**Background**

Sheet metal shops with thick turret punch presses sharpen their punches often. Each grind shortens the punch, and resetting it costs press time. We need an adjustable-length punch holder for the 2 inch (C) station, complete with its punch and its stripper, the plate that holds the sheet down. The first version punches slots of 47.63 x 6.35 mm.

**Goals**

- Punch mild steel to 4 mm and soft aluminium to 6 mm, with the tip going 2.5 mm into the die.
- Clamp the sheet before the punch touches it, and hold it until the punch is out. Allow 7% of the cutting force for stripping.
- Make up at least 6.5 mm of regrinding, in known steps of 0.25 mm or finer.
- Let one person reset the length by hand, without loose parts, and with no more than 20 N from a finger.
- Keep the slot's size within 0.05 mm over the punch's life.

**Constraints**

- Turret bore 69.85 mm, with 0.02 to 0.05 mm of play. The turret's 12 mm key may stand at either of two places, 90 degrees apart.
- The holder hangs on the turret's lifter springs by a flange 91 mm in diameter and 8 mm thick. From the flange's underside it is 100 mm up to the face that the ram strikes and 108 mm down to the sheet face.
- The ram strikes a head 57 mm in diameter, with up to 200 kN and up to 400 times a minute.
- Above the turret there is room for 105 mm in diameter.
- Mass under 7.5 kg, as it is lifted in by hand.
- Oiled once a shift; scale and dust are always present.
- 1,500 a year. This is a premium tool: life and set-up time matter more than cost.
- The maker has CNC lathes and mills, saws, presses, welding, grinding and wire erosion, with suppliers for heat treatment, coating, castings, forgings, mouldings, springs and standard parts.

**Design reasoning**

Heights are counted from the face that the ram strikes, toward the sheet.

## What the slot and the press demand

1. **Cutting force.** The slot's edge is 2 x (47.63 + 6.35) = 108 mm long. Mild steel shears at about 345 MPa, so 4 mm takes 108 x 4 x 345 = 149 kN. The press can give 200 kN, and I size the load path for that.
2. **Stripping force.** 7% of 149 kN is 10.4 kN, needed when the tip is just through the sheet.
3. **Stroke.** The punch rests 1.4 mm inside the stripper, so that the sheet is clamped first. With 6 mm of sheet and 2.5 mm into the die that makes 9.9 mm. I provide 11 mm.

## A spring that fits above the turret

4. **Disc springs, not a coil.** Head, seat and flange leave 67 mm of height for the spring, and 56 mm at full stroke. A coil of 16 mm wire on an 84 mm mean diameter has room for only 3.5 coils, 1.5 of them working. Its rate is then about 740 N/mm, so 11 mm adds 8.1 kN. That swings the wire by 8 x 8,100 x 84 / (π x 16³) = 420 MPa before the curvature is counted, and the coil is solid at the end. That is too much at 400 strokes a minute.
5. **Twelve discs of 90 x 46 x 4 mm in series.** Each has 2.2 mm of cone. It is pressed 0.6 mm at rest and 0.6 + 11/12 = 1.52 mm at full stroke. The DIN 2092 formula gives 7.5 kN at rest, 12.3 kN with the tip just through 4 mm of sheet, and 16.8 kN at full stroke.

## Length that a hand can set

6. **A thread, not shims.** Shims would be loose parts, to be measured and stacked again at every grind. Here an M32 x 2 thread joins an upper driver, turned by the knurled head, to a lower driver that carries the punch. Ten notches in the upper driver give 2/10 = 0.2 mm a click. The range is 8 mm: 0.4 mm shorter than the new setting and 7.6 mm longer.
7. **The preload stays off the head.** If the discs pushed on the head at rest, turning it would take about 7,500 N x 0.12 x 24 mm = 22 Nm, too much for a 57 mm knob. So a bushing runs through the discs. The spring seat is screwed to one end, and a collar at the other catches under the guide's 8 mm end wall. The upper driver turns inside the bushing with 0.15 mm of end play.
8. **A pawl and a button.** A sprung pawl in the lower driver holds a notch. The button in the guide's wall swings it 4.5 degrees inward. The button's face lies 0.9 mm below the guide's surface, clear of the turret.

## Getting 200 kN to the blade

9. **Path.** The blow runs through head, upper driver, thread and lower driver into the punch's back. The drivers and head are S7 tool steel at 52 HRC, which yields at about 1,450 MPa.
   - Upper driver, at its thread relief: 39.95 mm outside and 32.4 mm inside, 429 mm², 466 MPa.
   - Lower driver, at its neck: 29.4 mm outside and 17.5 mm inside, 438 mm², 456 MPa.
   - Thread at the long end, with 26 mm engaged: π x 29.8 x 26 x 0.75 = 1,830 mm², about 110 MPa on average.
   - Blade, at its two 3 mm ejector holes: 285 mm², 702 MPa. M2 at 61 HRC bears over 2,000 MPa in compression.

   A cone and large radii lead the force round the steps. Fatigue there is to be tested.
10. **The drawbolt stays out of the path.** A short bolt seated on the lower driver's end would clamp across the neck. Each hit shortens the neck by 456/206,000 x 14 = 0.03 mm, and the bolt would lose that stretch every time. Instead an M12 x 150 bolt clamps through a loose 120 mm sleeve onto a floor 14 mm behind the punch. At 100 Nm it holds about 100/(0.2 x 0.012) = 42 kN, well above the 16.8 kN of the discs.

## Keeping blade, stripper and turret in line

11. **One key.** A 6.32 mm key sits in 6.33 mm slots in lower driver and punch, and runs in a 6.35 mm keyway in the guide. One pair of ground flanks sets all three.
12. **Stripper.** D2 at 58 HRC, on a spigot in the guide, turned square by a 4 mm pin. Its opening has 0.04 mm of total play round a new blade.
13. **Punch.** M2 at 61 HRC. The blade has 0.25 degrees of back taper, so that it frees itself from the sheet.
14. **Guide.** 16MnCr5, case-hardened, because it slides in the turret at every stroke. Oil poured down the head's centre runs along the sleeve and out behind the pawl into the guide. Cross holes lead to a ring groove, and a spiral groove spreads the oil. At rest these holes lie 6 mm higher than the outlet, and 13.6 mm higher at the longest setting, so they must move down unless a test shows that the strokes lift enough oil.
15. **Cover.** A 94 mm tube keeps most dirt off the discs. It moves with the seat.

## Making 1,500 a year

Dies and moulds do not pay at this number, so the pieces are cut from bar and tube in batches.

- **Guide, bushing:** turned from hollow bar, case-hardened, ground. The guide's keyway is broached, then wire-cut to size after hardening. The shoulders at flange, neck and collar have grinding reliefs 2.5 mm wide.
- **Drivers, head, punch, stripper:** turned, milled or drilled, hardened, ground. The stripper's opening is wire-cut.
- **Spring seat:** 42CrMo4, turned, induction-hardened under the discs, ground, blackened.
- **Cover, sleeve, button:** turned, from S355 tube, 42CrMo4 tube and 303 bar. The cover is blackened.
- **Key, pawl:** milled from O1 flat bar and hardened; the key's flanks are ground.
- **Two coil springs:** wound from music wire.
- **Bought:** discs, drawbolt and washer, M4 and M3 cap screws, M4 set screw, dowel, two spring pins, clip.

## Order of assembly

1. Press the stripper's pin into the guide, and pass the bushing through to its stop.
2. Fit the button's spring and the button, and clip it from inside.
3. Stack the greased discs in alternating directions.
4. Press the cover on the seat and screw the seat home with a pin spanner. The thread catches before the discs bear, so no press is needed.
5. Put in the upper driver from the sheet end. Screw on the head with 40 Nm and lock it with its set screw.
6. Fit spring, pawl, pins and key to the lower driver, and draw it in by turning the head, with the button pressed at the end.
7. Fit punch, sleeve, washer and drawbolt.
8. Screw on the stripper, set the length and punch a test hole.

## Check against the brief

| Target | Verdict |
|---|---|
| Mild steel to 4 mm | Met: 149 kN to cut; 12.3 kN to strip against 10.4 |
| Aluminium to 6 mm, 2.5 mm into the die | Met: 11 mm of stroke against 9.9 |
| Sheet clamped first, held until the punch is out | Met: punch 1.4 mm back; the discs still press with 8.8 kN as it leaves the sheet |
| Regrinding 6.5 mm | Met: 7.6 mm |
| Steps of 0.25 mm | Met: 0.2 mm |
| Reset by hand, no loose parts | Met by layout, with the holder lifted out to reach the button; ease of turning and set-up time to be tested |
| Finger force 20 N | Met: at most 5.8 N x 17.5/9.9 from the pawl's spring, plus 2.5 N from the button's, 13 N |
| Slot within 0.05 mm | Met: 7.6 x tan 0.25° = 0.033 mm smaller at the end; wear to be tested |
| Turret bore | Met: 69.83 mm, 0.02 mm of play; grind to the minus side only, by 0.03 mm at most |
| Turret key, two places | Met: two slots of 12.02 mm |
| Flange, heights, head | Met: 91 x 8, 100 and 108, 57 mm |
| Room of 105 mm | Met: 94 mm |
| Mass 7.5 kg | Met: 6.5 kg, of which 12 x 0.147 = 1.8 kg is discs |
| 200 kN | Met for static stress: 466 MPa in the drivers against 1,450, 702 in the blade against 2,000; fatigue to be tested |
| 400 strokes a minute, oil once a shift, dirt | To be tested |
| Cost | Not costed |

These weak spots are still open:

- In 5 mm mild steel the stripping force would have no margin left, so thicker sheet must be softer.
- The discs tire, soonest at long strokes. A full stroke takes their outer edge from about 420 to 960 MPa. Their life must be worked out from DIN 2093 before release; if it is short, the stack must change.
- The cover leaves a gap of 19 mm that closes to 8 mm. The buyer has yet to say whether the press's guards keep fingers out; if not, the gap must be screened.
- The ram alone ends the stroke. With the punch at its longest setting, only 1.4 mm is then left before it meets the stripper. If the press can overrun by that much, which is still to be asked, the punch's 12 mm body must be shortened.
- The button springs back even if the pawl has not yet found a notch, so the user must turn on to the click. The button should be changed to stay in until the pawl drops.
- Nothing seals, so the oil is lost in use. At the longest setting the washer sits on its step and closes the oil's way in. The step needs a groove across it.

design.py (build123d, millimetres) builds the pieces and their assembly, and ends with product, the parts list, where each made piece names the folder of its shop programs. Its other words: bodies: what moves as one, the first standing still; joins: how the copies of a body hold; joints: a tree, each at 0 in the pose drawn; after: joints that move first; holds_by: the pair that keeps a setting, or hand, or load; stops: copies that meet at the end of a range; couples: gears, screws, belts and cables; followers: pushed along until they touch; springs: their two ends; order: each copy with the way it comes from, and how far; show: about six seconds of the product at work; part_of: the larger machine; yearly: how many are made in a year; spec: the ratings, loads, sizes and flows of such a product.

FILE: design.py
from math import radians, sqrt, tan

from build123d import *


EDGE = 0.5  # chamfer on turned edges
RELIEF_W, RELIEF_R = 2.5, 0.8
WHEEL_RELIEF = (0.3, RELIEF_W, 1.1)  # depth, width and ramp at ground shoulders, DIN 509 E
BOLT_RELIEF, NUT_RELIEF = (1.1, 4, 2), (0.2, RELIEF_W, 0.35)  # the same behind outside and inside threads
ROOT_R = 0.5  # in notches, slots and steps of hardened pieces
STROKE = 11  # covers 1.4 inside the stripper, 6.35 of sheet and 3 into the die
GRIND_LIFE = 7.6  # length that the thread makes up

# Guide: z = 0 is the face that the discs bear on
STATION_D, TURRET_KEY_W, TURRET_PLAY = 69.85, 12, 0.02  # bore and key of a thick turret C station
GUIDE_D, GUIDE_L = STATION_D - TURRET_PLAY, 97
FLANGE_D, FLANGE_T, FLANGE_EDGE = 91, 8, 0.3  # rests on the turret's lifter springs
LEAD_IN, LEAD_IN_L = 0.5, 2
BORE_D, NECK_D, NECK_L = 52, 45.5, 8  # for punch and bushing
RECESS_D, RECESS_H = 66.5, 7  # centres the stripper
SLOT_W, SLOT_FLOOR, SLOT_R, SLOT_ANGLES = TURRET_KEY_W + TURRET_PLAY, 30.2, 1, (180, 270)
SLOT_END_D, SLOT_END_Z = 13, 59.8
RING_Z, RING_R, RING_DEEP = (36, 78.3), 1.5, 0.7  # oil grooves
SPIRAL_LEAD, SPIRAL_W, SPIRAL_DEEP = 6.35, 1, 0.4
OIL_HOLE_D, OIL_HOLE_ANGLES = 3, (340, 160)
KEYWAY_W, KEYWAY_TO = 6.35, 28.5  # on +y
SCREW_D, SCREW_L, SCREW_HEAD_D, SCREW_HEAD_H, SCREW_KEY = 4, 20, 7, 4, 3  # ISO 4762 M4
SCREW_CIRCLE, SCREW_ANGLE, SCREWS = 60, 22.5, 4
SCREW_IN, SCREW_TAPPED, SCREW_CORE, SCREW_DRILLED = 8, 10, 3.3, 13
DOWEL_D, DOWEL_L, DOWEL_LEAD, DOWEL_LEAD_ANGLE, DOWEL_R = 4, 10, 0.6, 15, 0.3  # ISO 8734
DOWEL_ANGLE, DOWEL_IN = 45, 6  # on the screws' circle; holds the stripper square to the key slots
DOWEL_HOLE_D, DOWEL_GROUND, DOWEL_CORE, DOWEL_DRILLED = DOWEL_D - 0.01, 7, 3.8, 8  # pressed in

# Button: on -y, z = 0 is its face and z points into the guide
BUTTON_Z, BUTTON_FACE = 43.7, 34  # on the guide; from the axis
BUTTON_HOLE_D, BUTTON_SINK_D, BUTTON_PLAY, BUTTON_EDGE = 9.8, 13.5, 0.2, 0.2
BUTTON_FLOOR, BUTTON_STEM_HOLE = 27.5, 4.2
BUTTON_CAP_T, BUTTON_STOP_D, BUTTON_STEM_D, BUTTON_L, BUTTON_TRAVEL = 1.5, 5.5, 4, 9.8, 2
OVERTRAVEL = 0.3  # left at the button's collar, so that the pawl is pressed flat on its floor
CLIP_GROOVE_D, CLIP_GROOVE_W, CLIP_D, CLIP_T, CLIP_MOUTH = 3.2, 0.65, 7, 0.6, 2.7  # DIN 6799 3.2
BUTTON_STOP_L = BUTTON_FACE - BUTTON_FLOOR - BUTTON_TRAVEL - OVERTRAVEL
CLIP_AT = round(BUTTON_FACE - sqrt(BORE_D**2 - CLIP_D**2) / 2, 2)  # the clip rests on the guide's bore

# Stripper: z = 0 is the end of its spigot
STRIPPER_D, STRIPPER_H, SPIGOT_H, SPIGOT_D = 69.7, 26, RECESS_H + 0.2, RECESS_D - 0.02
BLEND_R, BLEND_H = 9, 3.8
BLEND_D = STRIPPER_D - 2 * sqrt(BLEND_R**2 - (BLEND_R - BLEND_H) ** 2)
CAVITY_D, LAND = 49, 8  # the land guides the blade
NOTCH_W, NOTCH_ANGLES = 13.2, (0, 90, 135, 180, 270, 315)
NOTCH_R = 2.1
COUNTERBORE_D = 7.5
SCREW_HOLE_D = 4.5
DOWEL_SLOT_W, DOWEL_SLOT_H = DOWEL_D + 0.02, 5  # right across the spigot
BLADE_L, BLADE_W, BLADE_PLAY = 47.63, 6.35, 0.04
VENT_D = 1.2  # reliefs round the opening
VENTS = [(x * BLADE_L / 2, y * BLADE_W / 2) for x in (-1, 0, 1) for y in (-1, 1)] + [(BLADE_L / 2, 0)]

# Disc springs, in series. With the tip just through 4 mm of mild steel they give 12.3 kN, and stripping takes 10.4
DISC_D, DISC_BORE, DISC_T, DISC_FLAT, DISC_EDGE = 90, 46, 4, 0.8, 0.3  # DIN 2093 group 2, between series A and B
DISC_FREE, DISC_PRELOAD = 6.2, 0.6  # 7.5 kN at rest, 16.8 kN at full stroke
DISC_FITTED = DISC_FREE - DISC_PRELOAD
DISCS = 12

# Spring seat and cover: z = 0 is the face under the head
COVER_D, COVER_L, COVER_R = 94, 59.5, 1.1
COVER_BORE, COVER_LEAD = 90.8, 0.6
SEAT_D, SEAT_T, SEAT_RIM = COVER_BORE + 0.08, 11.3, 2  # the cover is pressed on, up to the rim
SEAT_THREAD, FINE_PITCH, SEAT_LIP, SEAT_BORE = 45, 1.5, 1.5, 40.4  # takes a turn before the discs bear; the bushing bottoms on the lip
SPANNER_D, SPANNER_DEEP, SPANNER_CIRCLE, SPANNER_HOLES = 4, 5, 52, 4  # for a pin spanner

# Bushing: z = 0 is its threaded end
BUSHING_D, BUSHING_BORE, BUSHING_THREAD_L = NECK_D - 0.05, 40, 13  # runs in the guide's neck
COLLAR_D, COLLAR_T, COLLAR_Z = BORE_D - 0.3, 6, SEAT_T - SEAT_LIP + DISCS * DISC_FITTED + NECK_L  # ends the return stroke
LUG_W, LUG_D, LUG_RELIEF_D, LUG_RELIEF_Y = 6, 2 * KEYWAY_TO - 0.8, 5, 25.5  # runs in the keyway

# Head: z = 0 is the face that the ram hits. It screws off, to reach the seat and change the discs
HEAD_D, HEAD_H, HEAD_FACE_D, HEAD_BEVEL, HEAD_BORE = 57, 13.5, 50, 4, 25
KNURL_TEETH, KNURL_DEEP = 180, 0.3
HEAD_THREAD, HEAD_FLOOR = 39, 4.5  # the floor bears on the upper driver's end
SET_SCREW_D, SET_SCREW_L, SET_SCREW_KEY, SET_SCREW_ANGLE, SET_SCREW_Z = 4, 8, 2, 335, 10  # ISO 4026 M4
HOOK_D, HOOK_DEEP, HOOK_ANGLE, HOOK_Z = 5, 4, SET_SCREW_ANGLE - 180, 9  # for a hook spanner

# Upper driver: z = 0 is the head's face
SHANK_D, SHANK_Z, UPPER_L, END_PLAY = BUSHING_BORE - 0.05, 17.5, 124, 0.15
UPPER_BORE, CONE_Z, CONE_R = 20, (62, 73), 3  # leads the blow out to the thread
THREAD_D, THREAD_PITCH = 32, 2  # M32 x 2
SKIRT_D, SKIRT_BORE, SKIRT_H = 46, 38, 13
CLICKS, CLICK_W = 10, 6.3  # notches in the skirt, 0.2 of length a click
THREAD_Z = (CONE_Z[1] + RELIEF_W, UPPER_L - SKIRT_H)

# Lower driver: z = 0 is the face that the punch is clamped to
LOWER_D, LOWER_T, LOWER_L, BOLT_HOLE_D = BORE_D - 0.06, 25.6, 74, 13
STEM_D, STEM_R, STEM_RAMP, STEM_THREAD_Z = 29.4, 3, 2.3, -40  # the neck behind the thread
CHANNEL_W, CHANNEL_FLOOR = 8, 22  # passes the button's clip
BOLT_D, BOLT_L, BOLT_HEAD_D, BOLT_HEAD_H, BOLT_KEY = 12, 150, 18, 12, 10  # ISO 4762 M12
WASHER_D, WASHER_T = 24, 2.5  # ISO 7089; meets a step in the upper driver when the punch is used up
SLEEVE_D, SLEEVE_BORE, SLEEVE_L = 17, 12.6, 120  # the bolt clamps through it, so that the blow passes the bolt by
STEM_BORE, SLEEVE_FLOOR, OIL_WAY_Z = SLEEVE_D + 0.5, 14, -16  # the oil runs along the sleeve and out behind the pawl

# Lock pawl: on -y; its origin is the pivot, and it lies along -z when it is pressed
PAWL_W, PAWL_DEEP, PAWL_TOOTH, PAWL_ROOT_R, PAWL_PLAY, PAWL_SWING = 6, 6.9, 3.1, 1, 0.2, 4.5
PAWL_PAD_L, PAWL_L, PAWL_STOP, PAWL_STOP_D = 21, 34, 12, 4.2  # from the pivot; a second pin stops it on its way out
LOCK_SPRING_AT, LOCK_SPRING_HOLE, LOCK_SPRING_DEEP = 17.5, 3.8, 5.5
POCKET_FLOOR = BUTTON_FACE - BUTTON_L - BUTTON_TRAVEL - PAWL_DEEP
PIN_D, PIN_L, PIN_WALL, PIN_SLIT = 3, 24, 0.6, 0.4  # ISO 8752
PIVOT_Z, PIN_SPOT_D, PIN_SPOT_X = -4, 4, 13  # on the lower driver
PIN_Y, PIN_ZS = POCKET_FLOOR + PAWL_DEEP / 2, (PIVOT_Z, PIVOT_Z - PAWL_STOP)
PAWL_STOP_Y = PAWL_STOP * tan(radians(PAWL_SWING)) - (PAWL_STOP_D - PIN_D) / 2

# Key: on +y; z = 0 is its middle, between driver and punch. One pair of flanks fits both slots and the keyway
KEY_W, KEY_H, KEY_END, KEY_STEP, KEY_TIP = KEYWAY_W - 0.03, 8, 13, 20.5, KEYWAY_TO - 0.3
KEY_SLOT_W, KEY_RUN_OUT_D = KEY_W + 0.01, 8  # ground
KEY_SCREW_D, KEY_SCREW_L, KEY_SCREW_HEAD_D, KEY_SCREW_HEAD_H, KEY_SCREW_KEY = 3, 10, 5.5, 3, 2.5  # ISO 4762 M3
KEY_SCREW_Y, KEY_HOLE_D, KEY_TAPPED, KEY_CORE, KEY_DRILLED = 17, 3.4, 7, 2.5, 9

# Punch: z = 0 is its back
PUNCH_D, PUNCH_BODY_H, NOSE_D, NOSE_H, BLADE_ROOT_R = BORE_D - 0.03, 12, 48.5, 28, 2
PUNCH_KEY_DEEP, BOLT_TAPPED, BOLT_CORE, BOLT_DRILLED = KEY_H / 2 + ROOT_R, 17, 10.2, 20.5
BACK_TAPER = 0.25  # degrees between opposite flanks of the blade
PUNCH_SET_BACK = 1.4
EJECTOR_D, EJECTOR_X = 3, 14.3  # holes for slug ejectors
EJECTOR_DEEP = 15  # outlasts the sharpening

# Coil springs
BUTTON_SPRING = {"wire": 0.4, "outer": 6.6, "active_coils": 3, "free_length": 10, "fitted_length": round(BUTTON_FACE - BUTTON_CAP_T - BUTTON_FLOOR, 2)}
LOCK_SPRING = {"wire": 0.4, "outer": 3.2, "active_coils": 7, "free_length": 9}
LOCK_SPRING["fitted_length"] = round(LOCK_SPRING_DEEP + (LOCK_SPRING_AT - LOCK_SPRING["outer"] / 2) * tan(radians(PAWL_SWING)), 2)

# Heights above the head's face
Z_BUSHING = HEAD_H + SEAT_LIP
Z_DISCS = HEAD_H + SEAT_T
Z_GUIDE = Z_DISCS + DISCS * DISC_FITTED
Z_SKIRT = Z_BUSHING + COLLAR_Z + COLLAR_T + END_PLAY
Z_BUTTON = Z_GUIDE + BUTTON_Z
Z_STRIPPER = Z_GUIDE + GUIDE_L - RECESS_H
SPARE = 0.4  # two clicks shorter than it is set
Z_PUNCH = UPPER_L + SPARE + LOWER_T
Z_PIVOT = Z_PUNCH + PIVOT_Z
Z_LOCK_SPRING = Z_PIVOT - LOCK_SPRING_AT
Z_SLEEVE = Z_PUNCH - SLEEVE_FLOOR - SLEEVE_L
Z_WASHER = Z_SLEEVE - WASHER_T
Z_STOP = Z_SLEEVE + GRIND_LIFE
HEIGHT = Z_STRIPPER + STRIPPER_H
PUNCH_H = HEIGHT - PUNCH_SET_BACK - Z_PUNCH

UP = (Align.CENTER, Align.CENTER, Align.MIN)
OUTWARD = (Align.MIN, Align.CENTER)


def half_section(*corners):
    """The sketch of a turned piece, from (diameter, z) corners; a third number rounds the corner."""
    with BuildSketch(Plane.XZ) as section:
        Polygon(*[(d / 2, z) for d, z, *_ in corners], align=None)
        for d, z, radius in (corner for corner in corners if len(corner) == 3):
            fillet(vertices().sort_by_distance((d / 2, z))[0], radius)
    return section.sketch


def relief(d, z, way=1, inside=False, form=WHEEL_RELIEF, radius=RELIEF_R):
    """The corners of a relief, from the diameter d, which lies this way along z, to its shoulder."""
    depth, width, ramp = form
    root = d + 2 * depth * (1 if inside else -1)
    return [(d, z + way * width), (root, z + way * (width - ramp)), (root, z, radius)]


def rims(*places):
    """The round edges of the piece in work at these (diameter, z)."""
    return [e for e in edges().filter_by(GeomType.CIRCLE) if any(abs(2 * e.radius - d) + abs(e.arc_center.Z - z) < 1e-3 for d, z in places)]


def side(angle, radius, z=0):
    """A plane that faces outward at this angle; its x runs along the axis."""
    out = Vector(1, 0).rotate(Axis.Z, angle)
    return Plane(out * radius + Vector(0, 0, z), x_dir=(0, 0, 1), z_dir=out)


def blind_hole(d, depth, core, drilled):
    """Cuts a hole down from the current locations, with the drill's depth and point under it."""
    point = 0.3 * core
    with BuildPart(mode=Mode.PRIVATE) as tool:
        steps = [(d, -depth), (core, -depth)] if core < d else []
        revolve(half_section((0, 0), (d, 0), *steps, (core, -drilled), (0, -drilled - point)), Axis.Z)
    add(tool.part, mode=Mode.SUBTRACT)


def spiral(rise):
    """The spiral oil groove, over one turn or less."""
    with BuildPart(mode=Mode.PRIVATE) as groove:
        with BuildLine() as path:
            Helix(SPIRAL_LEAD, rise, GUIDE_D / 2)
        with BuildSketch(Plane.XZ):
            with Locations((GUIDE_D / 2, 0)):
                Rectangle(2 * SPIRAL_DEEP, SPIRAL_W)
        sweep(path=path.line, is_frenet=True)
    return groove.part


def make_guide():
    floor = GUIDE_L - RECESS_H
    with BuildPart() as slot:
        with BuildSketch():
            with Locations((SLOT_END_Z, 0)):
                Rectangle(GUIDE_L, SLOT_W, align=OUTWARD)
                Circle(SLOT_END_D / 2)
        extrude(amount=SLOT_W)
        fillet(edges().group_by(Axis.Z)[0], SLOT_R)
    with BuildPart() as guide:
        revolve(half_section(
            (NECK_D, 0), (FLANGE_D, 0), (FLANGE_D, FLANGE_T), *reversed(relief(GUIDE_D, FLANGE_T)),
            (GUIDE_D, GUIDE_L - LEAD_IN_L), (GUIDE_D - 2 * LEAD_IN, GUIDE_L), (RECESS_D, GUIDE_L), (RECESS_D, floor),
            (BORE_D, floor), *relief(BORE_D, NECK_L, inside=True), (NECK_D, NECK_L)), Axis.Z)
        chamfer(rims((NECK_D, 0), (NECK_D, NECK_L), (FLANGE_D, FLANGE_T), (BORE_D, floor)), EDGE)
        chamfer(rims((FLANGE_D, 0), (RECESS_D, GUIDE_L)), FLANGE_EDGE)
        turns, rest = divmod(RING_Z[1] - RING_Z[0], SPIRAL_LEAD)
        for k, rise in enumerate([SPIRAL_LEAD] * int(turns) + [rest]):
            add(Pos(0, 0, RING_Z[0] + k * SPIRAL_LEAD) * spiral(rise), mode=Mode.SUBTRACT)
        with BuildSketch(Plane.XZ):
            with Locations(*[(GUIDE_D / 2 + RING_R - RING_DEEP, z) for z in RING_Z]):
                Circle(RING_R)
        revolve(axis=Axis.Z, mode=Mode.SUBTRACT)
        with Locations(*[side(a, SLOT_FLOOR) for a in SLOT_ANGLES]):
            add(slot.part, mode=Mode.SUBTRACT)
        with Locations(side(270, GUIDE_D / 2, BUTTON_Z)):
            CounterSinkHole(BUTTON_HOLE_D / 2, BUTTON_SINK_D / 2, GUIDE_D / 2 - BUTTON_FLOOR, 90)
            Hole(BUTTON_STEM_HOLE / 2, GUIDE_D / 4)
        with Locations(*[side(a, GUIDE_D / 2, RING_Z[0]) for a in OIL_HOLE_ANGLES]):
            Hole(OIL_HOLE_D / 2, GUIDE_D / 4)
        with Locations((0, 0, floor)), PolarLocations(SCREW_CIRCLE / 2, SCREWS, SCREW_ANGLE):
            blind_hole(SCREW_D, SCREW_TAPPED, SCREW_CORE, SCREW_DRILLED)
        with Locations((0, 0, floor)), PolarLocations(SCREW_CIRCLE / 2, 1, DOWEL_ANGLE):
            blind_hole(DOWEL_HOLE_D, DOWEL_GROUND, DOWEL_CORE, DOWEL_DRILLED)
        Box(KEYWAY_W, KEYWAY_TO, GUIDE_L, align=(Align.CENTER, Align.MIN, Align.MIN), mode=Mode.SUBTRACT)
    return guide.part


def make_stripper():
    with BuildPart() as stripper:
        with BuildSketch(Plane.XZ):
            with BuildLine():
                blend = RadiusArc((BLEND_D / 2, STRIPPER_H), (STRIPPER_D / 2, STRIPPER_H - BLEND_H), BLEND_R)
                Polyline(blend @ 1, (STRIPPER_D / 2, SPIGOT_H), (SPIGOT_D / 2, SPIGOT_H), (SPIGOT_D / 2, 0), (CAVITY_D / 2, 0),
                         (CAVITY_D / 2, STRIPPER_H - LAND), (0, STRIPPER_H - LAND), (0, STRIPPER_H), blend @ 0)
            make_face()
        revolve(axis=Axis.Z)
        chamfer(rims((SPIGOT_D, 0), (CAVITY_D, 0)), FLANGE_EDGE)
        with BuildSketch():
            with Locations(*[Rot(0, 0, a) * Pos(SLOT_FLOOR, 0) for a in NOTCH_ANGLES]):
                RectangleRounded(NOTCH_W, NOTCH_W, NOTCH_R, align=OUTWARD)
            Rectangle(BLADE_L + BLADE_PLAY, BLADE_W + BLADE_PLAY)
            with Locations(*VENTS):
                Circle(VENT_D / 2)
        extrude(amount=STRIPPER_H, mode=Mode.SUBTRACT)
        with Locations((0, 0, STRIPPER_H)), PolarLocations(SCREW_CIRCLE / 2, SCREWS, SCREW_ANGLE):
            CounterBoreHole(SCREW_HOLE_D / 2, COUNTERBORE_D / 2, STRIPPER_H - (SCREW_L - SCREW_IN))
        with BuildSketch(side(DOWEL_ANGLE, 0)):
            RectangleRounded(2 * DOWEL_SLOT_H, DOWEL_SLOT_W, ROOT_R)
        extrude(amount=STRIPPER_D, both=True, mode=Mode.SUBTRACT)
    return stripper.part


def key_slot_outline():
    with BuildSketch() as slot:
        with Locations((0, KEY_END)):
            Rectangle(KEY_SLOT_W, BORE_D / 2, align=(Align.CENTER, Align.MIN))
            Circle(KEY_RUN_OUT_D / 2)
    return slot.sketch


def make_punch():
    root = NOSE_H + BLADE_ROOT_R
    taper = (PUNCH_H - root) * tan(radians(BACK_TAPER / 2))
    with BuildPart() as punch:
        revolve(half_section((0, 0), (PUNCH_D, 0), (PUNCH_D, PUNCH_BODY_H), (NOSE_D, PUNCH_BODY_H), (NOSE_D, PUNCH_H), (0, PUNCH_H)), Axis.Z)
        chamfer(rims((PUNCH_D, 0), (PUNCH_D, PUNCH_BODY_H)), EDGE)
        for plane, half in ((Plane.YZ, BLADE_W / 2), (Plane.XZ, BLADE_L / 2)):  # the blade's flanks and ends
            with BuildSketch(plane):
                with Locations((half, NOSE_H)):
                    RectangleRounded(NOSE_D, PUNCH_H, BLADE_ROOT_R, align=Align.MIN)
                Polygon((half, PUNCH_H), (half - taper, root), (half, root), align=None)
                mirror(about=Plane.YZ)
            extrude(amount=NOSE_D, both=True, mode=Mode.SUBTRACT)
        with BuildPart(mode=Mode.SUBTRACT):
            extrude(key_slot_outline(), PUNCH_KEY_DEEP)
            fillet(edges().group_by(Axis.Z)[-1], ROOT_R)
        with Locations(Rot(180, 0, 0)):
            blind_hole(BOLT_D, BOLT_TAPPED, BOLT_CORE, BOLT_DRILLED)
        with Locations((-EJECTOR_X, 0, PUNCH_H), (EJECTOR_X, 0, PUNCH_H)):
            blind_hole(EJECTOR_D, EJECTOR_DEEP, EJECTOR_D, EJECTOR_DEEP)
    return punch.part


def make_head():
    with BuildPart() as head:
        revolve(half_section(
            (HEAD_BORE, 0), (HEAD_FACE_D, 0), (HEAD_D, HEAD_BEVEL), (HEAD_D, HEAD_H), (HEAD_THREAD, HEAD_H),
            *relief(HEAD_THREAD, HEAD_FLOOR, inside=True, form=NUT_RELIEF), (HEAD_BORE, HEAD_FLOOR)), Axis.Z)
        chamfer(rims((HEAD_BORE, 0), (HEAD_D, HEAD_H)), EDGE)
        with Locations(side(SET_SCREW_ANGLE, HEAD_D / 2, SET_SCREW_Z)):
            Hole(SET_SCREW_D / 2, HEAD_D / 4)
        with Locations(side(HOOK_ANGLE, HEAD_D / 2, HOOK_Z)):
            blind_hole(HOOK_D, HOOK_DEEP, HOOK_D, HOOK_DEEP)
        with BuildSketch():  # straight knurl
            with PolarLocations(HEAD_D / 2, KNURL_TEETH):
                RegularPolygon(KNURL_DEEP, 4)
        extrude(amount=HEAD_H, mode=Mode.SUBTRACT)
    return head.part


def make_upper_driver():
    with BuildPart() as driver:
        revolve(half_section(
            (HEAD_BORE, HEAD_FLOOR), (HEAD_THREAD, HEAD_FLOOR), *relief(HEAD_THREAD, SHANK_Z, -1, form=BOLT_RELIEF), (SHANK_D, SHANK_Z),
            *relief(SHANK_D, Z_SKIRT, -1), (SKIRT_D, Z_SKIRT), (SKIRT_D, UPPER_L), (SKIRT_BORE, UPPER_L), (SKIRT_BORE, THREAD_Z[1], ROOT_R),
            (THREAD_D, THREAD_Z[1]), *relief(THREAD_D, CONE_Z[1], inside=True, form=NUT_RELIEF, radius=CONE_R), (UPPER_BORE, CONE_Z[0]),
            (UPPER_BORE, Z_STOP), (HEAD_BORE, Z_STOP, ROOT_R)), Axis.Z)
        chamfer(rims((HEAD_THREAD, HEAD_FLOOR)), 2 * EDGE)
        chamfer(rims((SHANK_D, SHANK_Z), (SKIRT_D, Z_SKIRT), (SKIRT_D, UPPER_L)), FLANGE_EDGE)
        with BuildSketch(*[side(270 + 360 * k / CLICKS, THREAD_D / 2, UPPER_L) for k in range(CLICKS)]):  # lock notches
            RectangleRounded(2 * SKIRT_H, CLICK_W, ROOT_R)
        extrude(amount=SKIRT_D / 2, mode=Mode.SUBTRACT)
    return driver.part


def make_lower_driver():
    with BuildPart() as driver:
        revolve(half_section(
            (BOLT_HOLE_D, 0), (LOWER_D, 0), (LOWER_D, -LOWER_T), (STEM_D, -LOWER_T, STEM_R), (STEM_D, STEM_THREAD_Z + STEM_RAMP), (THREAD_D, STEM_THREAD_Z),
            (THREAD_D, -LOWER_L), (STEM_BORE, -LOWER_L), (STEM_BORE, -SLEEVE_FLOOR), (BOLT_HOLE_D, -SLEEVE_FLOOR)), Axis.Z)
        chamfer(rims((LOWER_D, 0), (LOWER_D, -LOWER_T), (STEM_BORE, -LOWER_L)), EDGE)
        chamfer(rims((THREAD_D, -LOWER_L)), (THREAD_D - STEM_D) / 2)
        with BuildSketch(side(270, CHANNEL_FLOOR)):
            Rectangle(2 * (LOWER_T + STEM_R), CHANNEL_W)
        with BuildSketch(side(270, POCKET_FLOOR)):
            Rectangle(2 * (LOWER_T + STEM_R), PAWL_W + PAWL_PLAY)
        extrude(amount=LOWER_D, mode=Mode.SUBTRACT)
        with Locations(side(270, POCKET_FLOOR, OIL_WAY_Z)):
            Hole(OIL_HOLE_D / 2, POCKET_FLOOR)
        with Locations(*[(0, -PIN_Y, z) for z in PIN_ZS]), Locations(side(0, LOWER_D / 2), side(180, LOWER_D / 2)):
            CounterBoreHole(PIN_D / 2, PIN_SPOT_D / 2, LOWER_D / 2 - PIN_SPOT_X, LOWER_D / 2)
        extrude(key_slot_outline(), -KEY_H / 2, mode=Mode.SUBTRACT)
        with Locations((0, KEY_SCREW_Y, -KEY_H / 2)):
            blind_hole(KEY_SCREW_D, KEY_TAPPED, KEY_CORE, KEY_DRILLED)
    return driver.part


def make_bushing():
    top, land = COLLAR_Z + COLLAR_T, COLLAR_D - 2 * EDGE  # the land clears the relief in the guide's bore
    with BuildPart() as bushing:
        revolve(half_section(
            (BUSHING_BORE, 0), (SEAT_THREAD, 0), *relief(SEAT_THREAD, BUSHING_THREAD_L, -1, form=BOLT_RELIEF), (BUSHING_D, BUSHING_THREAD_L),
            *relief(BUSHING_D, COLLAR_Z, -1), (land, COLLAR_Z), (LUG_D, COLLAR_Z + (LUG_D - land) / 2), (LUG_D, top), (BUSHING_BORE, top)), Axis.Z)
        chamfer(rims((SEAT_THREAD, 0), (BUSHING_BORE, top)), 2 * EDGE)
        with BuildSketch(Plane.XY.offset(COLLAR_Z)):  # the collar is cut back round its lug
            Circle(LUG_D)
            Circle(COLLAR_D / 2, mode=Mode.SUBTRACT)
            Rectangle(LUG_W, LUG_D, align=(Align.CENTER, Align.MIN), mode=Mode.SUBTRACT)
            with Locations((0, LUG_RELIEF_Y)), GridLocations(LUG_W + LUG_RELIEF_D, 0, 2, 1):
                SlotCenterPoint((0, LUG_RELIEF_D), (0, 0), LUG_RELIEF_D)
        extrude(amount=COLLAR_T, mode=Mode.SUBTRACT)
    return bushing.part


def make_spring_seat():
    with BuildPart() as seat:
        revolve(half_section(
            (SEAT_BORE, 0), (COVER_D, 0, COVER_R), (COVER_D, SEAT_RIM), *reversed(relief(SEAT_D, SEAT_RIM)), (SEAT_D, SEAT_T), (SEAT_THREAD, SEAT_T),
            *relief(SEAT_THREAD, SEAT_LIP, inside=True, form=NUT_RELIEF), (SEAT_BORE, SEAT_LIP)), Axis.Z)
        chamfer(rims((SEAT_D, SEAT_T)), FLANGE_EDGE)
        with Locations(Rot(180, 0, 0)), PolarLocations(SPANNER_CIRCLE / 2, SPANNER_HOLES):
            blind_hole(SPANNER_D, SPANNER_DEEP, SPANNER_D, SPANNER_DEEP)
    return seat.part


def make_cover():
    with BuildPart() as cover:
        revolve(half_section((COVER_BORE, SEAT_RIM), (COVER_D, SEAT_RIM), (COVER_D, COVER_L), (COVER_BORE, COVER_L)), Axis.Z)
        chamfer(rims((COVER_D, COVER_L), (COVER_BORE, COVER_L)), FLANGE_EDGE)
        chamfer(rims((COVER_BORE, SEAT_RIM)), COVER_LEAD)
    return cover.part


def make_key():
    with BuildPart() as key:
        with BuildSketch(Plane.YZ):
            Polygon((KEY_END, -KEY_H / 2), (KEY_TIP, -KEY_H / 2), (KEY_TIP, KEY_H / 2), (KEY_STEP, KEY_H / 2), (KEY_STEP, 0), (KEY_END, 0), align=None)
            fillet(vertices().sort_by_distance((KEY_STEP, 0))[0], ROOT_R)
        extrude(amount=KEY_W / 2, both=True)
        with Locations((0, KEY_SCREW_Y)):
            Hole(KEY_HOLE_D / 2)
    return key.part


def make_lock_pawl():
    back, face = PAWL_DEEP / 2, PAWL_DEEP / 2 - PAWL_TOOTH
    with BuildPart() as pawl:
        with BuildSketch(Plane.YZ):
            Polygon((back, 0), (-back, 0), (-back, -PAWL_PAD_L), (face, -PAWL_PAD_L), (face, -PAWL_L), (back, -PAWL_L), align=None)
            fillet(vertices().sort_by_distance((face, -PAWL_PAD_L))[0], PAWL_ROOT_R)
            Circle(back)
            Circle((PIN_D + PAWL_PLAY) / 2, mode=Mode.SUBTRACT)
            with Locations((PAWL_STOP_Y, -PAWL_STOP)):
                Circle(PAWL_STOP_D / 2, mode=Mode.SUBTRACT)
        extrude(amount=PAWL_W / 2, both=True)
        with Locations(side(90, back, -LOCK_SPRING_AT)):
            Hole(LOCK_SPRING_HOLE / 2, LOCK_SPRING_DEEP)
    return pawl.part


def make_button():
    cap = BUTTON_HOLE_D - BUTTON_PLAY
    with BuildPart() as button:
        revolve(half_section(
            (0, 0), (cap, 0), (cap, BUTTON_CAP_T), (BUTTON_STOP_D, BUTTON_CAP_T), (BUTTON_STOP_D, BUTTON_STOP_L), (BUTTON_STEM_D, BUTTON_STOP_L),
            (BUTTON_STEM_D, CLIP_AT - CLIP_GROOVE_W + CLIP_T), (CLIP_GROOVE_D, CLIP_AT - CLIP_GROOVE_W + CLIP_T), (CLIP_GROOVE_D, CLIP_AT + CLIP_T),
            (BUTTON_STEM_D, CLIP_AT + CLIP_T), (BUTTON_STEM_D, BUTTON_L), (0, BUTTON_L)), Axis.Z)
        chamfer(rims((cap, 0), (BUTTON_STEM_D, BUTTON_L)), BUTTON_EDGE)
    return button.part


def make_ring(outer, bore, height):
    with BuildPart() as ring:
        Cylinder(outer / 2, height, align=UP)
        Hole(bore / 2)
    return ring.part


def make_bolt_sleeve():
    with BuildPart() as sleeve:
        add(make_ring(SLEEVE_D, SLEEVE_BORE, SLEEVE_L))
        chamfer(rims((SLEEVE_D, 0), (SLEEVE_D, SLEEVE_L)), FLANGE_EDGE)
    return sleeve.part


def make_spring(spring):
    return make_ring(spring["outer"], spring["outer"] - 2 * spring["wire"], spring["fitted_length"])


def make_disc_spring():
    with BuildPart() as disc:
        revolve(half_section((DISC_D, 0, DISC_EDGE), (DISC_D, DISC_T, DISC_EDGE), (DISC_BORE + 2 * DISC_FLAT, DISC_FITTED), (DISC_BORE, DISC_FITTED),
                             (DISC_BORE, DISC_FITTED - DISC_T), (DISC_D - 2 * DISC_FLAT, 0)), Axis.Z)
    return disc.part


def make_cap_screw(d, length, head_d, head_h, key):
    with BuildPart() as screw:
        revolve(half_section((0, -length), (d, -length), (d, 0), (head_d, 0), (head_d, head_h), (0, head_h)), Axis.Z)
        chamfer(rims((head_d, head_h), (d, -length)), d / 12)
        with BuildSketch(Plane.XY.offset(head_h)):
            RegularPolygon(key / 2, 6, major_radius=False)
        extrude(amount=-0.55 * head_h, mode=Mode.SUBTRACT)
    return screw.part


def make_set_screw():
    with BuildPart() as screw:
        Cylinder(SET_SCREW_D / 2, SET_SCREW_L, align=(Align.CENTER, Align.CENTER, Align.MAX))
        chamfer(rims((SET_SCREW_D, -SET_SCREW_L)), EDGE)
        with BuildSketch():
            RegularPolygon(SET_SCREW_KEY / 2, 6, major_radius=False)
        extrude(amount=-0.6 * SET_SCREW_D, mode=Mode.SUBTRACT)
    return screw.part


def make_button_clip():
    with BuildPart() as clip:
        add(make_ring(CLIP_D, CLIP_GROOVE_D, CLIP_T))
        Box(CLIP_D, CLIP_MOUTH, CLIP_D, align=(Align.MIN, Align.CENTER, Align.CENTER), mode=Mode.SUBTRACT)
    return clip.part


def make_lock_pin():
    with BuildPart() as pin:
        add(make_ring(PIN_D, PIN_D - 2 * PIN_WALL, PIN_L))
        Box(PIN_SLIT, PIN_D, PIN_L, align=(Align.CENTER, Align.MIN, Align.MIN), mode=Mode.SUBTRACT)
    return pin.part


def make_dowel():
    with BuildPart() as dowel:
        tip = DOWEL_D - 2 * DOWEL_LEAD * tan(radians(DOWEL_LEAD_ANGLE))
        revolve(half_section((0, 0), (tip, 0), (DOWEL_D, DOWEL_LEAD), (DOWEL_D, DOWEL_L, DOWEL_R), (0, DOWEL_L)), Axis.Z)
    return dowel.part


if __name__ == "__main__":
    disc, screw = make_disc_spring(), make_cap_screw(SCREW_D, SCREW_L, SCREW_HEAD_D, SCREW_HEAD_H, SCREW_KEY)
    inward = Rot(-90, 0, 0)  # from the button's side toward the axis
    assembly = Compound(children=[
        Pos(0, 0, HEAD_H) * make_spring_seat(),  # Spring seat-1
        Pos(0, 0, HEAD_H) * make_cover(),  # Cover-1
        Pos(0, 0, Z_BUSHING) * make_bushing(),  # Bushing-1
        *[Pos(0, 0, Z_DISCS + (k + k % 2) * DISC_FITTED) * Rot(180 * (k % 2), 0, 0) * disc for k in range(DISCS)],  # Disc spring
        Pos(0, 0, Z_GUIDE) * make_guide(),  # Guide-1
        Rot(0, 0, DOWEL_ANGLE) * Pos(SCREW_CIRCLE / 2, 0, Z_STRIPPER - DOWEL_IN) * make_dowel(),  # Stripper pin-1
        Pos(0, 0, Z_STRIPPER) * make_stripper(),  # Stripper-1
        *[Pos(0, 0, Z_STRIPPER + SCREW_L - SCREW_IN) * place * screw for place in PolarLocations(SCREW_CIRCLE / 2, SCREWS, SCREW_ANGLE)],  # Stripper screw
        Pos(0, -BUTTON_FACE, Z_BUTTON) * inward * make_button(),  # Button-1
        Pos(0, BUTTON_CAP_T - BUTTON_FACE, Z_BUTTON) * inward * make_spring(BUTTON_SPRING),  # Button spring-1
        Pos(0, CLIP_AT - BUTTON_FACE, Z_BUTTON) * inward * Rot(0, 0, 90) * make_button_clip(),  # Button clip-1
        Pos(0, 0, 0) * make_upper_driver(),  # Upper driver-1
        Pos(0, 0, 0) * make_head(),  # Head-1
        side(SET_SCREW_ANGLE, HEAD_THREAD / 2 + SET_SCREW_L, SET_SCREW_Z).location * make_set_screw(),  # Head screw-1
        Pos(0, 0, Z_PUNCH) * make_lower_driver(),  # Lower driver-1
        Pos(0, -PIN_Y, Z_PIVOT) * Rot(-PAWL_SWING, 0, 0) * make_lock_pawl(),  # Lock pawl-1
        Pos(0, -POCKET_FLOOR, Z_LOCK_SPRING) * Rot(90, 0, 0) * make_spring(LOCK_SPRING),  # Lock spring-1
        *[Pos(-PIN_L / 2, -PIN_Y, Z_PUNCH + z) * Rot(0, 90, 0) * Rot(0, 0, 90) * make_lock_pin() for z in PIN_ZS],  # Lock pin
        Pos(0, 0, Z_PUNCH) * make_key(),  # Key-1
        Pos(0, KEY_SCREW_Y, Z_PUNCH) * make_cap_screw(KEY_SCREW_D, KEY_SCREW_L, KEY_SCREW_HEAD_D, KEY_SCREW_HEAD_H, KEY_SCREW_KEY),  # Key screw-1
        Pos(0, 0, Z_PUNCH) * make_punch(),  # Punch-1
        Pos(0, 0, Z_SLEEVE) * make_bolt_sleeve(),  # Bolt sleeve-1
        Pos(0, 0, Z_WASHER) * make_ring(WASHER_D, BOLT_HOLE_D, WASHER_T),  # Washer-1
        Pos(0, 0, Z_WASHER) * Rot(180, 0, 0) * make_cap_screw(BOLT_D, BOLT_L, BOLT_HEAD_D, BOLT_HEAD_H, BOLT_KEY),  # Drawbolt-1
    ])

DISC_NAMES = [f"Disc spring-{k + 1}" for k in range(DISCS)]
SCREW_NAMES = [f"Stripper screw-{k + 1}" for k in range(SCREWS)]
PIN_NAMES = ["Lock pin-1", "Lock pin-2"]
DEGREES = 360 / THREAD_PITCH  # of twist against the head for a millimetre of length


def thread(male, d, pitch, start, end):
    return [{"male": male, "d": d, "pitch": pitch, "from": [0, 0, start], "to": [0, 0, end]}]


product = {
    "name": "Thick turret punch holder, adjustable length, C station",
    "yearly": 1500,
    "part_of": "turret punch press",
    "pieces": {
        "Guide": {"folder": "guide", "material": "case-hardening steel 16MnCr5", "finish": "ground steel"},
        "Stripper": {"folder": "stripper", "material": "tool steel D2", "finish": "ground steel"},
        "Punch": {"folder": "punch", "material": "high-speed steel M2", "finish": "ground steel"},
        "Head": {"folder": "head", "material": "tool steel S7", "finish": "steel", "threads": thread(False, HEAD_THREAD, FINE_PITCH, HEAD_FLOOR + RELIEF_W, HEAD_H)},
        "Upper driver": {"folder": "upper_driver", "material": "tool steel S7", "finish": "steel",
                         "threads": thread(False, THREAD_D, THREAD_PITCH, *THREAD_Z) + thread(True, HEAD_THREAD, FINE_PITCH, HEAD_FLOOR, HEAD_H)},
        "Lower driver": {"folder": "lower_driver", "material": "tool steel S7", "finish": "steel", "threads": thread(True, THREAD_D, THREAD_PITCH, -LOWER_L, STEM_THREAD_Z)},
        "Bolt sleeve": {"folder": "bolt_sleeve", "material": "alloy steel 42CrMo4", "finish": "steel"},
        "Bushing": {"folder": "bushing", "material": "case-hardening steel 16MnCr5", "finish": "ground steel", "threads": thread(True, SEAT_THREAD, FINE_PITCH, 0, BUSHING_THREAD_L - BOLT_RELIEF[1])},
        "Spring seat": {"folder": "spring_seat", "material": "alloy steel 42CrMo4", "finish": "blackened steel", "threads": thread(False, SEAT_THREAD, FINE_PITCH, SEAT_LIP + RELIEF_W, SEAT_T)},
        "Cover": {"folder": "cover", "material": "structural steel S355", "finish": "blackened steel"},
        "Key": {"folder": "key", "material": "tool steel O1", "finish": "ground steel"},
        "Lock pawl": {"folder": "lock_pawl", "material": "tool steel O1", "finish": "steel"},
        "Button": {"folder": "button", "material": "stainless steel 303", "finish": "stainless steel"},
        "Button spring": {"folder": "button_spring", "material": "spring steel", "finish": "steel"},
        "Lock spring": {"folder": "lock_spring", "material": "spring steel", "finish": "steel"},
        "Disc spring": {"bought": "disc spring DIN 2093 group 2, 90 x 46 x 4, 6.2 high, 18000 N", "material": "spring steel 51CrV4", "finish": "blackened steel", "grams": 147},
        "Drawbolt": {"bought": "ISO4762 M12x150"},  # class 12.9, tightened to 100 Nm
        "Washer": {"bought": "ISO7089 M12"},  # hardened, 300 HV
        "Stripper screw": {"bought": "ISO4762 M4x20", "finish": "blackened steel"},  # class 12.9 with a locking patch, 4 Nm
        "Key screw": {"bought": "ISO4762 M3x10", "finish": "blackened steel"},  # with a locking patch
        "Head screw": {"bought": "ISO4026 M4x8", "finish": "blackened steel"},  # with a locking patch
        "Stripper pin": {"bought": "hardened dowel pin 4 m6 x 10, steel, ISO 8734", "material": "hardened steel, 60 HRC", "finish": "ground steel", "grams": 1},
        "Lock pin": {"bought": "slotted spring pin ISO 8752 3 x 24, heavy duty", "material": "spring steel", "finish": "blackened steel", "grams": 0.8},
        "Button clip": {"bought": "DIN6799 3.2"},
    },
    "bodies": {
        "head": ["Upper driver-1", "Head-1", "Head screw-1"],
        "canister": ["Spring seat-1", "Cover-1", "Bushing-1"],
        "guide": ["Guide-1", "Stripper pin-1", "Stripper-1", *SCREW_NAMES],
        "punch": ["Lower driver-1", *PIN_NAMES, "Key-1", "Key screw-1", "Punch-1", "Bolt sleeve-1", "Washer-1", "Drawbolt-1"],
        "button": ["Button-1", "Button clip-1"],
        "lock": ["Lock pawl-1"],
    },
    "joins": [["Cover-1", "Spring seat-1", "press"], ["Stripper pin-1", "Guide-1", "press"], *[[name, "Lower driver-1", "press"] for name in PIN_NAMES],
              ["Spring seat-1", "Bushing-1", "glue"],  # screwed home on low-strength thread locker
              ["Button clip-1", "Button-1", "snap"]],
    "joints": [
        # in use the guide is held and the head turned; without the drawbolt the lower driver screws right out
        {"name": "twist", "type": "hinge", "on": "head", "moves": "canister", "at": [0, 0, HEAD_H], "axis": [0, 0, 1], "range": [-SPARE * DEGREES, GRIND_LIFE * DEGREES],
         "after": {"button": BUTTON_TRAVEL}, "holds_by": ["Lock pawl-1", "Upper driver-1"]},
        # the press's ram ends the stroke, with 1.4 or more left inside the tool
        {"name": "stroke", "type": "slide", "on": "canister", "moves": "guide", "at": [0, 0, Z_GUIDE], "axis": [0, 0, -1], "range": [0, STROKE]},
        {"name": "button", "type": "slide", "on": "guide", "moves": "button", "at": [0, -BUTTON_FACE, Z_BUTTON], "axis": [0, 1, 0], "range": [0, BUTTON_TRAVEL]},
        # the punch is keyed in the guide and carried by the head's thread, not by the canister
        {"name": "length", "type": "slide", "on": "canister", "moves": "punch", "at": [0, 0, Z_PUNCH], "axis": [0, 0, 1], "range": [-SPARE, GRIND_LIFE]},
        {"name": "lock", "type": "hinge", "on": "punch", "moves": "lock", "at": [0, -PIN_Y, Z_PIVOT], "axis": [1, 0, 0], "range": [0, PAWL_SWING]},
    ],
    "stops": [
        {"joint": "stroke", "at": 0, "between": ["Guide-1", "Bushing-1"]},
        {"joint": "button", "at": 0, "between": ["Button clip-1", "Guide-1"]},
        {"joint": "lock", "at": 0, "between": ["Lock pawl-1", "Lock pin-2"]},
        {"joint": "lock", "at": PAWL_SWING, "between": ["Lock pawl-1", "Lower driver-1"]},
        {"joint": "length", "at": -SPARE, "between": ["Lower driver-1", "Upper driver-1"]},
        {"joint": "length", "at": GRIND_LIFE, "between": ["Washer-1", "Upper driver-1"]},
    ],
    "couples": [{"follows": "length", "drive": "twist", "ratio": 1 / DEGREES, "between": ["Lower driver-1", "Upper driver-1"]}],
    "followers": [{"joint": "lock", "between": ["Lock pawl-1", "Button-1"], "toward": -1}],
    "springs": [
        *[{"copy": name, "from": ["canister", [0, 0, Z_DISCS]], "to": ["guide", [0, 0, Z_GUIDE]]} for name in DISC_NAMES],  # one stack in series
        {"copy": "Button spring-1", "from": ["guide", [0, -BUTTON_FLOOR, Z_BUTTON]], "to": ["button", [0, BUTTON_CAP_T - BUTTON_FACE, Z_BUTTON]]},
        {"copy": "Lock spring-1", "from": ["punch", [0, -POCKET_FLOOR, Z_LOCK_SPRING]], "to": ["lock", [0, -POCKET_FLOOR - LOCK_SPRING["fitted_length"], Z_LOCK_SPRING]]},
    ],
    "order": [
        {"put": ["Guide-1"]},
        {"put": ["Stripper pin-1"], "from": [0, 0, 1], "travel": 20},
        {"put": ["Bushing-1"], "from": [0, 0, 1], "travel": 180},
        {"put": ["Button spring-1"], "from": [0, -1, 0], "travel": 15},
        {"put": ["Button-1"], "from": [0, -1, 0], "travel": 15},
        {"put": ["Button clip-1"], "path": [[0, 0, 6], [0, 8, 0], [0, 0, 60]]},
        *[{"put": [name], "from": [0, 0, -1], "travel": 90} for name in reversed(DISC_NAMES)],
        {"group": "canister", "steps": [{"put": ["Cover-1"]}, {"put": ["Spring seat-1"], "from": [0, 0, -1], "travel": 15}]},
        {"put": ["@canister"], "from": [0, 0, -1], "travel": 70},  # screwed on with a pin spanner, which preloads the discs
        {"put": ["Upper driver-1"], "from": [0, 0, 1], "travel": 190},
        {"put": ["Head-1"], "from": [0, 0, -1], "travel": 15},  # tightened to 40 Nm with a hook spanner
        {"put": ["Head screw-1"], "from": list(side(SET_SCREW_ANGLE, 0).z_dir), "travel": 15},
        {"group": "driver", "steps": [
            {"put": ["Lower driver-1"]},
            {"put": ["Lock spring-1"], "from": [0, -1, 0], "travel": 20},
            {"put": ["Lock pawl-1"], "from": [0, -1, 0], "travel": 20},
            {"put": PIN_NAMES, "from": [1, 0, 0], "travel": 40},
            {"put": ["Key-1"], "from": [0, 0, 1], "travel": 10},
            {"put": ["Key screw-1"], "from": [0, 0, 1], "travel": 20}]},
        {"put": ["@driver"], "from": [0, 0, 1], "travel": 180},  # drawn in by turning the head, the last 12 with the button pressed
        {"put": ["Punch-1"], "from": [0, 0, 1], "travel": 55},
        {"put": ["Bolt sleeve-1"], "from": [0, 0, -1], "travel": 140},
        {"put": ["Washer-1"], "from": [0, 0, -1], "travel": 20},
        {"put": ["Drawbolt-1"], "from": [0, 0, -1], "travel": 170},
        {"put": ["Stripper-1"], "from": [0, 0, 1], "travel": 30},
        {"put": SCREW_NAMES, "from": [0, 0, 1], "travel": 40},
    ],
    "show": [
        {"move": {"stroke": STROKE}, "seconds": 0.6}, {"move": {"stroke": 0}, "seconds": 0.6},
        {"move": {"button": BUTTON_TRAVEL}, "seconds": 0.5}, {"move": {"twist": 360}, "seconds": 2.4}, {"move": {"button": 0}, "seconds": 0.5},
        {"move": {"stroke": STROKE}, "seconds": 0.6}, {"move": {"stroke": 0}, "seconds": 0.6},
    ],
    "spec": {
        "size": [COVER_D, COVER_D, HEIGHT], "grams": 6500,
        "mates": [["Guide-1", "thick turret C guide 69.85"], ["Guide-1", "turret key slot 12"]],
        "work": [{"drive": "twist", "by": "hand", "out": "length", "travel": GRIND_LIFE + SPARE}, {"drive": "button", "by": "finger", "out": "lock", "travel": PAWL_SWING}],
        "loads": [{"on": "Punch-1", "newtons": 200000, "way": [0, 0, -1], "at": [0, 0, HEIGHT - PUNCH_SET_BACK]},  # a 20 tonne press
                  {"on": "Stripper-1", "newtons": 16800, "way": [0, 0, -1]}],
    },
}
